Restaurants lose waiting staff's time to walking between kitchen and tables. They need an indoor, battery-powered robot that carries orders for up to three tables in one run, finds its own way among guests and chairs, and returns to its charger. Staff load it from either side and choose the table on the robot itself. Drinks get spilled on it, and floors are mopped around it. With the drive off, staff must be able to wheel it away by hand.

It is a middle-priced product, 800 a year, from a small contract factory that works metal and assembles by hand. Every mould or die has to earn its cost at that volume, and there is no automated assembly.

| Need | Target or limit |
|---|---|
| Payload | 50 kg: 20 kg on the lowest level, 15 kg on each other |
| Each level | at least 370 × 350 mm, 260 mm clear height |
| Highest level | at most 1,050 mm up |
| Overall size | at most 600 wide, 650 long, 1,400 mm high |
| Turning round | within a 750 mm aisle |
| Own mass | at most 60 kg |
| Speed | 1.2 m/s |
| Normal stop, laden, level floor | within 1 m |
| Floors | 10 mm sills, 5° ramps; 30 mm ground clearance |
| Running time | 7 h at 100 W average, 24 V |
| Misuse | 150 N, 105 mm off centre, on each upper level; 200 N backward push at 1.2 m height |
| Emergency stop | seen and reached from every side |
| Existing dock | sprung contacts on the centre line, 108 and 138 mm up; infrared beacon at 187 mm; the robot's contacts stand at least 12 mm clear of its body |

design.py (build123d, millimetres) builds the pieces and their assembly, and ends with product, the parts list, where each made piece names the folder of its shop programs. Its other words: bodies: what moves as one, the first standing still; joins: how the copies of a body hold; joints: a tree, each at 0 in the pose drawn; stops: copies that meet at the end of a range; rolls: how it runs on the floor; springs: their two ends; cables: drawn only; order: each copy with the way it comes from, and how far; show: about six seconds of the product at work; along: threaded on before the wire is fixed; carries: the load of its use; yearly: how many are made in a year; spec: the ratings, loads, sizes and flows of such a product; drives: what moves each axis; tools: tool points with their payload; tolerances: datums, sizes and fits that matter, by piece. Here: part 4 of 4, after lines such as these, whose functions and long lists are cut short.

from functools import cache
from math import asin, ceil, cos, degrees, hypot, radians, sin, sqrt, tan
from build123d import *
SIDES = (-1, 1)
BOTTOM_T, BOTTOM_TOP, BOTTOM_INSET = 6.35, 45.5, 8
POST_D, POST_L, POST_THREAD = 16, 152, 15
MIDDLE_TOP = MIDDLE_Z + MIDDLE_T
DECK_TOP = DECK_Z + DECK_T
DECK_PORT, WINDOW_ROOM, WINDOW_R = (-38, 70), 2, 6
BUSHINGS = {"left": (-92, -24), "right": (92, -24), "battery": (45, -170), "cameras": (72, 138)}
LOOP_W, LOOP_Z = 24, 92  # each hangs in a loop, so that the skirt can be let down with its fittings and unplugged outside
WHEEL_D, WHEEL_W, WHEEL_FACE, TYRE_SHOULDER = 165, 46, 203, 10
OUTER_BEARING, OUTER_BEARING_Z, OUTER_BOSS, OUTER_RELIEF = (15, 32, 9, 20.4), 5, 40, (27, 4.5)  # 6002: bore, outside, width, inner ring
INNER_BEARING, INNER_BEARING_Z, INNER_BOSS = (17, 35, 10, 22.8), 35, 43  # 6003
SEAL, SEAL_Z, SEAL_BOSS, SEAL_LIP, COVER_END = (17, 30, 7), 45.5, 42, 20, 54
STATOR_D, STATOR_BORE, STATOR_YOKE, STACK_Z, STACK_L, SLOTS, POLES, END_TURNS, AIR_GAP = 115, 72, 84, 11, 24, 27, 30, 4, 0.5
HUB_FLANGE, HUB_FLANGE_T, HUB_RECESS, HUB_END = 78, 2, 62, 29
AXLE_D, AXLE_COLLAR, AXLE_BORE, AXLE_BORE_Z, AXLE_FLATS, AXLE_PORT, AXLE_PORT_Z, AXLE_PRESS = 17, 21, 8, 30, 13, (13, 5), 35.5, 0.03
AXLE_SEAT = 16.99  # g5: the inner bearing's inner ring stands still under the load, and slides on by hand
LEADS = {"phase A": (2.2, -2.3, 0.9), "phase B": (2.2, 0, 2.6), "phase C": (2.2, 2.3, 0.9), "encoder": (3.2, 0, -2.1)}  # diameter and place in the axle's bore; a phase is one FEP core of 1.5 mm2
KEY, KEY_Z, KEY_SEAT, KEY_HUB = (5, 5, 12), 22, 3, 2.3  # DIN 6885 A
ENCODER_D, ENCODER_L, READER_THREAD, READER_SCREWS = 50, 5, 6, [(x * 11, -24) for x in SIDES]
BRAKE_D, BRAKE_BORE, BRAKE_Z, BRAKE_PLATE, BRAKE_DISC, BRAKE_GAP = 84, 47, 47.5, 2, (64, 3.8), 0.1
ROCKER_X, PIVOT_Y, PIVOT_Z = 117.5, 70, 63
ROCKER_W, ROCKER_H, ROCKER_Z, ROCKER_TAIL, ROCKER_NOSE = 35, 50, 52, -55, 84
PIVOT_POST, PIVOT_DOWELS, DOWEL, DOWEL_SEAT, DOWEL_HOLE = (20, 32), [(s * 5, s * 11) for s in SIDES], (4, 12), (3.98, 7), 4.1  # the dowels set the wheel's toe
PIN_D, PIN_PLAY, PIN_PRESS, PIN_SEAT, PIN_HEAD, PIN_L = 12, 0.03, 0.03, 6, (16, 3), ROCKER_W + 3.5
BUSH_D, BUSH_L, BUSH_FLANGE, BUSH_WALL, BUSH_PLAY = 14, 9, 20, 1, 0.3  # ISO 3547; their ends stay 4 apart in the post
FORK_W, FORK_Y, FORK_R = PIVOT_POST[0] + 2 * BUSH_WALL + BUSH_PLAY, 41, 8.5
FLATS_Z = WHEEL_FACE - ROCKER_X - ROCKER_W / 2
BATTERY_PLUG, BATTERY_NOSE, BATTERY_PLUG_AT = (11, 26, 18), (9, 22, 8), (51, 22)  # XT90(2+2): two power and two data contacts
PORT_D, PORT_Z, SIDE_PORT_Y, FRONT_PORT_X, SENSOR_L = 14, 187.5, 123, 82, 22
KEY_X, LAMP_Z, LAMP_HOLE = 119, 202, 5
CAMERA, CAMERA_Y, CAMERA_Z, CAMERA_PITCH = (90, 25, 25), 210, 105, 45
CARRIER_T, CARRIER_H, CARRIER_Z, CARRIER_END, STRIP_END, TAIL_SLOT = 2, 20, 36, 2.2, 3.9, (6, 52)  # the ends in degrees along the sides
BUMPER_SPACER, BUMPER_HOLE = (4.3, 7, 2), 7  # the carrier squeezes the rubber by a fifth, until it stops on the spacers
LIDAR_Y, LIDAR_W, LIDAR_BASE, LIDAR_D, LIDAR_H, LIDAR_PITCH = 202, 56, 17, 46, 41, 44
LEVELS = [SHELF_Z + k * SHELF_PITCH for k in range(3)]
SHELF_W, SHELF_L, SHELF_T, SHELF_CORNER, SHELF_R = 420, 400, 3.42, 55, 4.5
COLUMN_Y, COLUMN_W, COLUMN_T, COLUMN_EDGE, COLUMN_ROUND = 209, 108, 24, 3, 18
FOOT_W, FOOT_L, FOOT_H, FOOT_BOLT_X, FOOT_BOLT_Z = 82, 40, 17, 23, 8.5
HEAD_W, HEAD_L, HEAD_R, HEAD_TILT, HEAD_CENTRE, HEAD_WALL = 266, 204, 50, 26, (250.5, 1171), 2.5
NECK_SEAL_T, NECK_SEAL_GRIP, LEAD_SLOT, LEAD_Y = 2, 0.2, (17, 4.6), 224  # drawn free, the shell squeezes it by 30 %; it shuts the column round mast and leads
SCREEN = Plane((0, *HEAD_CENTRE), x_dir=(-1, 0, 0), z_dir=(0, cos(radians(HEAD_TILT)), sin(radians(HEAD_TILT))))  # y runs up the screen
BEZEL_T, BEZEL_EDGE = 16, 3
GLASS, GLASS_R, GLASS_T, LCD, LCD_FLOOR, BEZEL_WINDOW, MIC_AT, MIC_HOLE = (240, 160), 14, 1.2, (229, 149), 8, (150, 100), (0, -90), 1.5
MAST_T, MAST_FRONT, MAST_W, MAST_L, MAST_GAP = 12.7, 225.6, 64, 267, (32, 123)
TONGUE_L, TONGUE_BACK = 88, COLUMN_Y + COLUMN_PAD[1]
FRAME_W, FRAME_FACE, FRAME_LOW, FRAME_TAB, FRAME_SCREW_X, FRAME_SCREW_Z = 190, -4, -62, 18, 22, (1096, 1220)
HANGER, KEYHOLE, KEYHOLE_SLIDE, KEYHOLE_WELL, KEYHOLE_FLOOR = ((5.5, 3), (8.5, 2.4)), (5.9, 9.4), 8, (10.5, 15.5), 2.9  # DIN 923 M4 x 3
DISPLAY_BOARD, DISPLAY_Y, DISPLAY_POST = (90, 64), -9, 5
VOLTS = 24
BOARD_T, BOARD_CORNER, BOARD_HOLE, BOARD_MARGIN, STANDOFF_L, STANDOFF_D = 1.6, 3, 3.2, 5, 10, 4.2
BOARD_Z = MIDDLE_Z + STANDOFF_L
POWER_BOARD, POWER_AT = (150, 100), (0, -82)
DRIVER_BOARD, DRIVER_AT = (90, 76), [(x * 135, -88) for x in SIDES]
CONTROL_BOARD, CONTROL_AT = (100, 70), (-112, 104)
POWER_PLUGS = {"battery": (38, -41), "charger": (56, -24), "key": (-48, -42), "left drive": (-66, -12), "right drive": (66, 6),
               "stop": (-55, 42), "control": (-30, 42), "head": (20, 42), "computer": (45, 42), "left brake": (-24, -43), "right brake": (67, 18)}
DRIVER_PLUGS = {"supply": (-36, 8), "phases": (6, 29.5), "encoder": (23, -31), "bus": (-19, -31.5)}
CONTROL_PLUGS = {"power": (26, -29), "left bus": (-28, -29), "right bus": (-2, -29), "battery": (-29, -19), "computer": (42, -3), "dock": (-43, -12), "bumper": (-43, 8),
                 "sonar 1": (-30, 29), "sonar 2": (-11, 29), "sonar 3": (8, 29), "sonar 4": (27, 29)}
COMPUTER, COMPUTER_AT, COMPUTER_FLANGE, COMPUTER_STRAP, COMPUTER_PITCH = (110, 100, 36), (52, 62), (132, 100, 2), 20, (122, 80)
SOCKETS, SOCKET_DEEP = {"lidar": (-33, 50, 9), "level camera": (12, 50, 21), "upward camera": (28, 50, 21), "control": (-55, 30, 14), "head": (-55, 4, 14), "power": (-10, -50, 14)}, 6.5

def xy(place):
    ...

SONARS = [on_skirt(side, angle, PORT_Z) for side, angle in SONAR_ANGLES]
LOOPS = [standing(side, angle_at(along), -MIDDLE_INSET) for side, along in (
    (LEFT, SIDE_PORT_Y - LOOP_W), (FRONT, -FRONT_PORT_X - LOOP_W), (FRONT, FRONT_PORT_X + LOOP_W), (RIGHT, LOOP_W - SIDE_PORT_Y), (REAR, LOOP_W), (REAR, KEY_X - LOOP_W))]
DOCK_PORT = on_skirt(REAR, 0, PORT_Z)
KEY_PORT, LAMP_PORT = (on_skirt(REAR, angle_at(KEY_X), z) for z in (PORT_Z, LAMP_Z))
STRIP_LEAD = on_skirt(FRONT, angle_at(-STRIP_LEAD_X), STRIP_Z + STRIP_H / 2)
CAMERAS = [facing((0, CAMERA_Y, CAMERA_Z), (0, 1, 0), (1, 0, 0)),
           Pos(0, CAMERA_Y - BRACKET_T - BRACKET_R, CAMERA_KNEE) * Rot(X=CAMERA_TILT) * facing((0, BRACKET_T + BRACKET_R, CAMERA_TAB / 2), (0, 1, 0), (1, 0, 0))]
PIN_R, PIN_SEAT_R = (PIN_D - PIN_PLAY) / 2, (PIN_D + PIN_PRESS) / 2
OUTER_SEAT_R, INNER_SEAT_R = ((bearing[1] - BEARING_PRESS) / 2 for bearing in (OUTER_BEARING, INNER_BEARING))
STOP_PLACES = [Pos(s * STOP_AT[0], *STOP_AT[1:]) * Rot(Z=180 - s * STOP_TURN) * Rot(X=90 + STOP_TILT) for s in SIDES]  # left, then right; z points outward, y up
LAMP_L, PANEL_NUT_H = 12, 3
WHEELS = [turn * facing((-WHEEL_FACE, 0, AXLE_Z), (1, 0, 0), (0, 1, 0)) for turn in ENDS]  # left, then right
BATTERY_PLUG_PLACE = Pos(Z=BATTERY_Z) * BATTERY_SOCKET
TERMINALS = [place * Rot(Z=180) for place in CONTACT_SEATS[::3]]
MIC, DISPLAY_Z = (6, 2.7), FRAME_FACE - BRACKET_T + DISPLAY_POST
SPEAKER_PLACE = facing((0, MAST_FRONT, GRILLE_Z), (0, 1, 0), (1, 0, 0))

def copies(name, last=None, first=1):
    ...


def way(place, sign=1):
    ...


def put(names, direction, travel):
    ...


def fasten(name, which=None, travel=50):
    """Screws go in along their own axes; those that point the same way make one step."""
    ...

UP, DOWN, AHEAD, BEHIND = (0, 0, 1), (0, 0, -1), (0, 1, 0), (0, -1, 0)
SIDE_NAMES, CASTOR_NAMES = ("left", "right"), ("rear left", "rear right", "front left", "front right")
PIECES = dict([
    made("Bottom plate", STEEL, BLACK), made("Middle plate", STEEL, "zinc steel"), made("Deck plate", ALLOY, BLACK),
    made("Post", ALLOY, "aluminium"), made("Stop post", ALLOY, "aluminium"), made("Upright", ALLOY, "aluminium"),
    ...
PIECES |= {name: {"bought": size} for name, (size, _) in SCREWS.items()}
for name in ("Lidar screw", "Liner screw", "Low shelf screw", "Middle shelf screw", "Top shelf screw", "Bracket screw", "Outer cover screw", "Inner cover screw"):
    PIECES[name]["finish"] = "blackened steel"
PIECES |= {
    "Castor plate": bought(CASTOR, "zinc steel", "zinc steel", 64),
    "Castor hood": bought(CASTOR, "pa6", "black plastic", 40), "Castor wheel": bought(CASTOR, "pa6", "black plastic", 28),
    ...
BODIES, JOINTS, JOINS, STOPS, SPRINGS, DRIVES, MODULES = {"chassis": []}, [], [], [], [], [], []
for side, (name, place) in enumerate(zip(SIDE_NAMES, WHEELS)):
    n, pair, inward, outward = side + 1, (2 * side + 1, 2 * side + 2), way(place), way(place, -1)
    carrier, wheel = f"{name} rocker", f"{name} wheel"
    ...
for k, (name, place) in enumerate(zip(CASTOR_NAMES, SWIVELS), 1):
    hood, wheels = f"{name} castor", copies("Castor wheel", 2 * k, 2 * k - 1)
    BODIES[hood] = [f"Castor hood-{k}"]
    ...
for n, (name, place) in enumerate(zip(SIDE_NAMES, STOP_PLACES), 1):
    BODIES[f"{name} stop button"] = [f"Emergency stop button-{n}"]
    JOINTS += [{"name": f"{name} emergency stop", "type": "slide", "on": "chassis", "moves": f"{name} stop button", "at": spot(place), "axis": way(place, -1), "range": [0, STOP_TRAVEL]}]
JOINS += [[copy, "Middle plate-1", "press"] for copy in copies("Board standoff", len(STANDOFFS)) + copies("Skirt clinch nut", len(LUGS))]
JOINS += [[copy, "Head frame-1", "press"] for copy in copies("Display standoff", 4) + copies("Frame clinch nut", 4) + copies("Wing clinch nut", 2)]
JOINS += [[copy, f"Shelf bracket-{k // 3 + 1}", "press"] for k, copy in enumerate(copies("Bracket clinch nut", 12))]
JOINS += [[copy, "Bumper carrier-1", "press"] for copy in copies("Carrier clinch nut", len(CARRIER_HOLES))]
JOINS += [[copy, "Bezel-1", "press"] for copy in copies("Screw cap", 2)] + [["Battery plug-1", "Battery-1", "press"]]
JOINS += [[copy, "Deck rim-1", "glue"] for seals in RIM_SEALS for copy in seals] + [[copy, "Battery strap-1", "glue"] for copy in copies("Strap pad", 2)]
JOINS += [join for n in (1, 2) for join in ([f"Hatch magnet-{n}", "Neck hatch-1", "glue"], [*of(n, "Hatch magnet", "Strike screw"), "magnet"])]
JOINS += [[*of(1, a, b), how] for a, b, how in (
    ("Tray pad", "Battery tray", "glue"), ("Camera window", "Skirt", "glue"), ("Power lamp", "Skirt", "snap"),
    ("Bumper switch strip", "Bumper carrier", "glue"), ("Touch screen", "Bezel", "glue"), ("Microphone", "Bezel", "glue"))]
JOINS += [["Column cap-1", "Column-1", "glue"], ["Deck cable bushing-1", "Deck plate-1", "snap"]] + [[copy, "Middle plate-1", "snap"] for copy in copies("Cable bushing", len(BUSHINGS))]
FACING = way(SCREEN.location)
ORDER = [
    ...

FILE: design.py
    put("@bracket 1", BEHIND, 20), put("@bracket 2", AHEAD, 20), *fasten("Bracket screw", copies("Bracket screw", 6), 70), put("Middle shelf-1", UP, 360), *fasten("Middle shelf screw"),
    put("@mast", UP, TONGUE_L + 5), *fasten("Mast screw"),
    put("@bracket 3", BEHIND, 20), put("@bracket 4", AHEAD, 20), *fasten("Bracket screw", copies("Bracket screw", 12, 7), 70), put("Top shelf-1", UP, 30), *fasten("Top shelf screw"),
    put("Column cap-1", UP, 15), put("@shell", UP, 300), *fasten("Neck screw"), put("Speaker-1", AHEAD, 80), *fasten("Speaker screw", travel=80),
    put("@frame", AHEAD, 100), *fasten("Frame screw"), *fasten("Chin screw", travel=70), put("Display computer-1", FACING, 30), *fasten("Display screw"),
    {"put": ["@bezel"], "path": [list(SCREEN.y_dir * KEYHOLE_SLIDE), way(SCREEN.location, 30)]}, *fasten("Bezel screw"), put(copies("Screw cap", 2), FACING, 10), put("@hatch", BEHIND, 20),
    put("@skirt", DOWN, 230), *fasten("Skirt screw", travel=170),
    put("@battery", DOWN, 180), *fasten("Tray screw"), {"put": ["Battery plug-1"], "path": [[0, -BATTERY_NOSE[2] - 1, 0], [0, 0, -50]]}]


def run(d, corners, body="chassis"):
    """Points and directions along straight runs, with a bend of up to four diameters' radius at each corner."""
    corners = [Vector(corner) for corner in corners]
    legs = [b - a for a, b in zip(corners, corners[1:])]
    wanted = [0] + [4 * d * tan(radians(a.get_angle(b)) / 2) for a, b in zip(legs, legs[1:])] + [0]
    share = [min(1, 0.999 * leg.length / (a + b or 1)) for leg, a, b in zip(legs, wanted, wanted[1:])]
    cut = [want * min(share[max(k - 1, 0):k + 1]) for k, want in enumerate(wanted)]
    points = []
    for k, leg in enumerate(legs):
        along = leg.normalized()
        start, end = corners[k] + along * cut[k], corners[k + 1] - along * cut[k + 1]
        stations = [start, end] if (end - start).length > d / 2 else [start if k == 0 else end]
        points += [[body, list(station), list(along)] for station in stations]
    return points


def cable(d, *corners, finish="black rubber"):
    return {"d": d, "finish": finish, "through": run(d, corners)}


def local(place, *points):
    return [(place * Pos(*point)).position for point in points]


def plug(board_at, at, level, shift=(0, 0)):
    """Up from a board's upright socket to the level at which the lead runs."""
    x, y = (sum(parts) for parts in zip(board_at, at, shift))
    return [(x, y, BOARD_Z + BOARD_T + PLUG_H), (x, y, level)]


def socket(name, out):
    """Straight out of one of the computer's sockets."""
    x, y, z = SOCKETS[name]
    mouth, outward = Vector(x, y, z) + Vector(*COMPUTER_AT, MIDDLE_TOP), Vector(x, 0).normalized() if abs(x) == COMPUTER[0] / 2 else Vector(0, y).normalized()
    return [mouth - outward * SOCKET_DEEP, mouth + outward * out]


def riser(at, shift, low, high):
    return [(at[0] + shift[0], at[1] + shift[1], z) for z in (low, high)]


def power(name, level, shift=(0, 0)):
    return plug(POWER_AT, POWER_PLUGS[name], level, shift)


def control(name, level):
    return plug(CONTROL_AT, CONTROL_PLUGS[name], level)


def up_the_column(x, z, y, top):
    return [(x, COLUMN_Y - FOOT_L - 35, DECK_TOP + z), (x, y, DECK_TOP + z), (x, y, top)]


def over_the_edge(place, d, notch, at, level):
    """From a fitting in the skirt, round its loop, up through its notch in the middle plate, over the plate and up to the level at which the lead runs."""
    end, knee = local(place, (0, 0, -SENSOR_L), (0, 0, -SENSOR_L - 3.2 * d))
    return [end, knee, (knee.X, knee.Y, LOOP_Z), *riser(xy(notch), (0, 0), LOOP_Z, OVER_PLATE), *riser(at, (0, 0), OVER_PLATE, level)]


PLUG_H, OVER_PLATE, POLES_ = 2, MIDDLE_TOP + 7, (("red rubber", -1), ("black rubber", 1))
CABLES = []
for side, (name, place) in enumerate(zip(SIDE_NAMES, WHEELS)):
    s, at, hole = SIDES[side], DRIVER_AT[side], BUSHINGS[name]
    for k, (lead, (d, u, v)) in enumerate(LEADS.items(), -1):
        z = HUB_END + 2.3
        if lead == "encoder":
            x, level, entry, end = 90.5, 243, [(0, READER_SCREWS[0][1] + 3, z), (0, v, z)], plug(at, DRIVER_PLUGS[lead], 243)
        else:
            x, level, end = 96.4 - 2.4 * abs(k), 232 + 2.4 * k, plug(at, DRIVER_PLUGS["phases"], 232 + 2.4 * k, (5.7 * k, 0))
            entry = [(u, STATOR_BORE / 2, z), *((u / 2, y, z + 2.1 * (1 - abs(k))) for y in (16, v)), (u, v, COVER_END)]
        inside = local(place, *entry, (u, v, WHEEL_FACE - x), (u, 25, WHEEL_FACE - x))
        rest = [(s * x, 22 - s * u, 135), (s * x, 22 - s * u, 166 + u), *riser((s * x, hole[1] - s * u), (0, 0), 166 + u, level), *end[::-1]]
        CABLES += [{"d": d, "finish": "black rubber", "through": run(d, inside, f"{name} rocker") + run(d, rest)}]
    coil = local(place, *((0, r, FLATS_Z - 7) for r in (BRAKE_D / 2, BRAKE_D / 2 + 8)))
    rest = [(s * 142, 30, 160), (s * 142, 30, 180), (s * 87, 30, 180), *riser(hole, (-s * 5, 0), 180, 238), *power(f"{name} brake", 238)[::-1]]
    CABLES += [{"d": 3, "finish": "black rubber", "through": run(3, coil, f"{name} rocker") + run(3, rest)}]
    CABLES += [cable(3, *power(f"{name} drive", 230, (0, 2.5 * k)), *plug(at, DRIVER_PLUGS["supply"], 230, (0, 2.5 * k))[::-1], finish=colour) for colour, k in POLES_]
    CABLES += [cable(3, *plug(at, DRIVER_PLUGS["bus"], 238), ((-118, 30, 238), (-60, -10, 238))[side], *control(f"{name} bus", 238)[::-1], finish="grey rubber")]


def from_the_battery(x, y, level):
    """Up from the plug, in a loop that lets it be drawn out below the robot, and through the middle plate."""
    start, = local(BATTERY_PLUG_PLACE, (x, BATTERY_PLUG[1] / 2, BATTERY_PLUG[2] / 2 + y))
    return [start, *riser((start.X, start.Y), (0, 0), 0, 170 + y)[1:], *riser((x, -125), (0, y), 170 + y, 90 + y), *riser(BUSHINGS["battery"], (x, -y), 90 + y, level)]


for (colour, k), terminal_place in zip(POLES_, TERMINALS):
    CABLES += [cable(4, *from_the_battery(3 * k, 3, 234), *power("battery", 234, (3.6 * k, 0))[::-1], finish=colour),
               cable(3, *local(terminal_place, (0, 17, 2.5), (0, 24, 2.5)), (12, -224 + 2.5 * k, 174), *riser((36, -224), (0, 2.5 * k), 174, LOOP_Z - 25), *riser((60, -224), (0, 2.5 * k), LOOP_Z - 25, OVER_PLATE),
                     (60 + 2.5 * k, -195, OVER_PLATE),
                     *riser((84, -172), (2.5 * k, 0), OVER_PLATE, 243), *power("charger", 243, (0, 2.5 * k))[::-1], finish=colour)]
for k, (place, rise) in enumerate(zip(SONARS, ((-178, 118), (-122, 147), (122, 147), (178, 118))), 1):
    level = 243 - 3 * k
    CABLES += [cable(2.5, *over_the_edge(place, 2.5, LOOPS[k - 1], rise, level), *([(0, 126, level)] if rise[0] > 0 else []), *control(f"sonar {k}", level)[::-1])]
for place, name, x in zip(CAMERAS, ("level camera", "upward camera"), (-5, 5)):
    start, knee = local(place, (CAMERA[0] / 2, 0, 12), (BUSHINGS["cameras"][0] + x, 0, 12))
    CABLES += [cable(3.5, start, knee, *riser(BUSHINGS["cameras"], (x, 0), knee.Z, MIDDLE_TOP + 3), *socket(name, 26)[::-1])]
CABLES += [
    cable(2.5, *from_the_battery(0, -4, 240), (-10, -60, 240), (-118, 40, 240), *control("battery", 240)[::-1], finish="grey rubber"),
    cable(2.5, *local(STRIP_LEAD, (0, 0, BUMPER_SPACER[2] + CARRIER_T), (0, 0, -16)), *riser((-53, 222), (0, 0), 70, 180), *riser((-53, 198), (0, 0), 180, LOOP_Z),
          *riser((-70, 222), (0, 0), LOOP_Z, OVER_PLATE), *riser((-70, 147), (0, 0), OVER_PLATE, 244), *control("bumper", 244)[::-1]),
    cable(2.5, *over_the_edge(DOCK_PORT, 2.5, LOOPS[4], (-22, -160), 246), (-110, 40, 246), *control("dock", 246)[::-1]),
    cable(3, *over_the_edge(KEY_PORT, 3, LOOPS[5], (-62, -160), 234), *power("key", 234, (2.5, 0))[::-1]),
    cable(1.6, *local(LAMP_PORT, (0, 0, -LAMP_L), (0, 0, -17), (12, -8, -22), (12, LOOP_Z - LAMP_Z, -22)), *riser(xy(LOOPS[5]), (0, -4), LOOP_Z, 211), (-80, -160, 211), (-68, -146, 226),
          *power("key", 226, (-2.5, 0))[::-1]),
    cable(3, (COMPUTER_AT[0] + SOCKETS["lidar"][0], LIDAR_Y - LIDAR_W / 2, MIDDLE_TOP + SOCKETS["lidar"][2]), socket("lidar", 0)[0]),
    cable(3.5, *power("computer", 230), (42, -18, 230), *socket("power", 14)[::-1]),
    cable(3, *control("computer", 228), (-42, 92, 228), *socket("control", 22)[::-1], finish="grey rubber"),
    cable(3.5, *power("control", 228), *control("power", 228)[::-1]),
    *(cable(2.4, *power("stop", 233, (2.5 * s, 0)), *riser(DECK_PORT, (-3 + 1.3 * s, 4), 233, 270.5), *up_the_column(6.5 * s, 6, LEAD_Y, 1000), (12 * s, 229, 1050),
            *local(place, (-4.5 * s, 6.5, -40), (-4.5 * s, 6.5, -32.5)), finish="yellow rubber") for s, place in zip(SIDES, STOP_PLACES)),
    cable(2.4, *local(STOP_PLACES[0], (-4.5, -6.5, -32.5), (-4.5, -6.5, -40)), (-14, 232, 1040), (14, 232, 1040),
          *local(STOP_PLACES[1], (4.5, -6.5, -40), (4.5, -6.5, -32.5)), finish="yellow rubber"),  # links the two stops in series
    cable(1.6, *local(SPEAKER_PLACE, (-15, 0, 14), (-30, 0, 14)), *local(SCREEN.location, (58, -30, -14), (58, -30, 3), (DISPLAY_BOARD[0] / 2, -23, 3))),
    cable(1.2, *local(SCREEN.location, (*MIC_AT, BEZEL_T - HEAD_WALL - MIC[1]), (*MIC_AT, 0), (0, DISPLAY_Y - DISPLAY_BOARD[1] / 2, 0))),
    cable(0.4, *local(SCREEN.location, (-60, 42, LCD_FLOOR + 0.8), (-60, 42, 2), (60, 42, 2), (60, 32, 0), (0, 32, 0), (0, DISPLAY_Y + DISPLAY_BOARD[1] / 2, 0)), finish="amber plastic")]
for s, start, finish in ((-1, [*power("head", 233), *riser(DECK_PORT, (-3, -4), 233, 266)], "black rubber"), (1, [*socket("head", 34), (DECK_PORT[0] + 4, DECK_PORT[1] - 4, 266)], "blue rubber")):
    CABLES += [cable(4.5, *start, *up_the_column(2.4 * s, 5, LEAD_Y, 985), (4 * s, 234, 1025), (8 * s, 240, 1062), (48 * s, 238, 1085),
                     *local(SCREEN.location, (-62 * s, DISPLAY_Y, -30), (-62 * s, DISPLAY_Y, 3), (-s * DISPLAY_BOARD[0] / 2, DISPLAY_Y, 3)), finish=finish)]

REAR_SWIVELS, FRONT_SWIVELS = ([f"{name} swivel" for name in pair] for pair in (CASTOR_NAMES[:2], CASTOR_NAMES[2:]))
product = {
    "name": "Restaurant delivery robot",
    "yearly": 800,
    "pieces": PIECES, "bodies": BODIES, "joins": JOINS, "joints": JOINTS, "stops": STOPS, "springs": SPRINGS, "drives": DRIVES, "order": ORDER,
    # Rails: the battery (25.6 V, 30 Ah, 40 A fuse inside) feeds the power board through 4 mm2 leads; the key switch at "on" starts its two converters and lights the lamp.
    #   24 V drive rail, 30 A fuse: through relay K1 to both motor driver boards (2.5 mm2). The control board switches K1's coil on its low side.
    #   24 V safety rail, 2 A resettable fuse: the first NC contacts of both emergency stops, in series, through a timer of 1.5 s, switch the feed of K1's coil, of the brakes and of the resistor that first charges the drive rail.
    #     A two-core lead runs to each stop, and a third links them. A monitor, the control board's second processor, can open the same feed.
    #   Logic, 5 A fuse: 12 V, 4 A to the navigation computer and up the front column to the display computer; 5 V, 2 A to the control board and its sensors;
    #     24 V, 0.5 A by the bus cables to the drivers' logic and gates, which so stay alive when the drive rail is cut.
    #   Charge, 10 A: the two rear contacts through a 15 A fuse and an ideal diode. They are dead off the dock, and the pack charges with the key off or flat.
    # Each hub motor (8 A rated, 22 A peak) and its ring encoder: own driver board, by three phase cores (one plug contact each) and an encoder cable through the hollow axle.
    #   At an emergency stop the controller brakes at 1 m/s2 and then drops K1; if the wheels fail to slow for 0.2 s the monitor does so, and at the latest the timer. The key at "push" releases the brakes with all else off; the stop button still applies them.
    # The controller brakes at 1 m/s2 at most (the laden robot's rear castors lift at 2.5, but at 1.06 with the payload 100 mm forward), on slopes at 0.3, takes sills at 0.3 m/s, and docks with a tenth of the charge left. It drives only as fast as it can stop within what lidar and cameras see clear.
    # Control board: CAN to both drivers and to the battery's charge counter; inputs for four ultrasonic sensors, the dock sensor, the bumper strip and the stops' second NC contacts, in series; serial to the computer.
    # Navigation computer: USB to the lidar and both depth cameras, Ethernet to the display computer, which drives touch screen, speaker and microphone. There is no fan.
    "cables": CABLES,
    "tolerances": {name: {"features": [{"at": at, "size" if isinstance(band, str) else "place": band} for at, band in features]} for name, features in {
        "Axle": [([AXLE_SEAT / 2, 0, INNER_BEARING_Z + 8], "js5"), ([(AXLE_D + AXLE_PRESS) / 2, 0, KEY_Z], "js5"), ([OUTER_BEARING[0] / 2, 0, OUTER_BEARING_Z + 5], "h6")],
        "Stator hub": [([AXLE_D / 2, 0, KEY_Z], "JS7")],
        "Outer hub cover": [([OUTER_SEAT_R, 0, OUTER_BEARING_Z + 4], "JS6")],
        "Inner hub cover": [([INNER_SEAT_R, 0, INNER_BEARING_Z + 5], "JS6")],
        "Rocker": [([s * (ROCKER_W / 2 - 3), PIVOT_Y, PIVOT_Z - ROCKER_Z + PIN_D / 2], "H7") for s in SIDES] + [([s * FORK_W / 2, PIVOT_Y, ROCKER_H / 2 + 5], 0.04) for s in SIDES],
        "Pivot post": [([0, 0, PIVOT_Z - BOTTOM_TOP + BUSH_D / 2], "H7")] + [([s * PIVOT_POST[0] / 2, 0, POST_L / 3], 0.04) for s in SIDES],
        "Pivot pin": [([PIN_R, 0, ROCKER_W / 2], "js6"), ([PIN_SEAT_R, 0, PIN_SEAT / 2], "js6")]}.items()},
    "tools": [{"on": f"{name} shelf-1", "at": [0, 0, level + SHELF_T], "payload_kg": kg} for name, level, kg in zip(("Low", "Middle", "Top"), LEVELS, (20, 15, 15))],
    "carries": [{"on": [f"{name} shelf-1"], "newtons": newtons} for name, newtons in (("Low", 200), ("Middle", 150), ("Top", 150))],
    "rolls": {"along": [0, 1, 0], "wheels": [[f"{name} wheel", f"Tyre-{n}"] for n, name in enumerate(SIDE_NAMES, 1)]
              + [[f"{name} castor roll {letter}", f"Castor wheel-{2 * k + j + 1}"] for k, name in enumerate(CASTOR_NAMES) for j, letter in enumerate("ab")]},
    "show": [{"move": {"roll": 80} | dict.fromkeys(FRONT_SWIVELS, 180), "seconds": 0.8},
             {"move": {"roll": 760}, "seconds": 1.6},
             {"move": {"roll": 900}, "seconds": 0.9},
             {"move": {"roll": 820} | dict.fromkeys(FRONT_SWIVELS, 0) | dict.fromkeys(REAR_SWIVELS, 180), "seconds": 0.8},
             {"move": {"roll": 0}, "seconds": 1.9}],
    "spec": {"size": [520, 570, 1270], "grams": 50000, "volts": VOLTS, "watts": 100, "run_hours": 7,
             "loads": [{"on": f"{name} shelf-1", "newtons": 150, "way": DOWN, "at": [SHELF_W / 4, 0, level + SHELF_T]} for name, level in zip(("Middle", "Top"), LEVELS[1:])]
             + [{"on": "Head mast-1", "newtons": 200, "way": BEHIND, "at": [0, MAST_FRONT, FRAME_SCREW_Z[1]]}]},
}
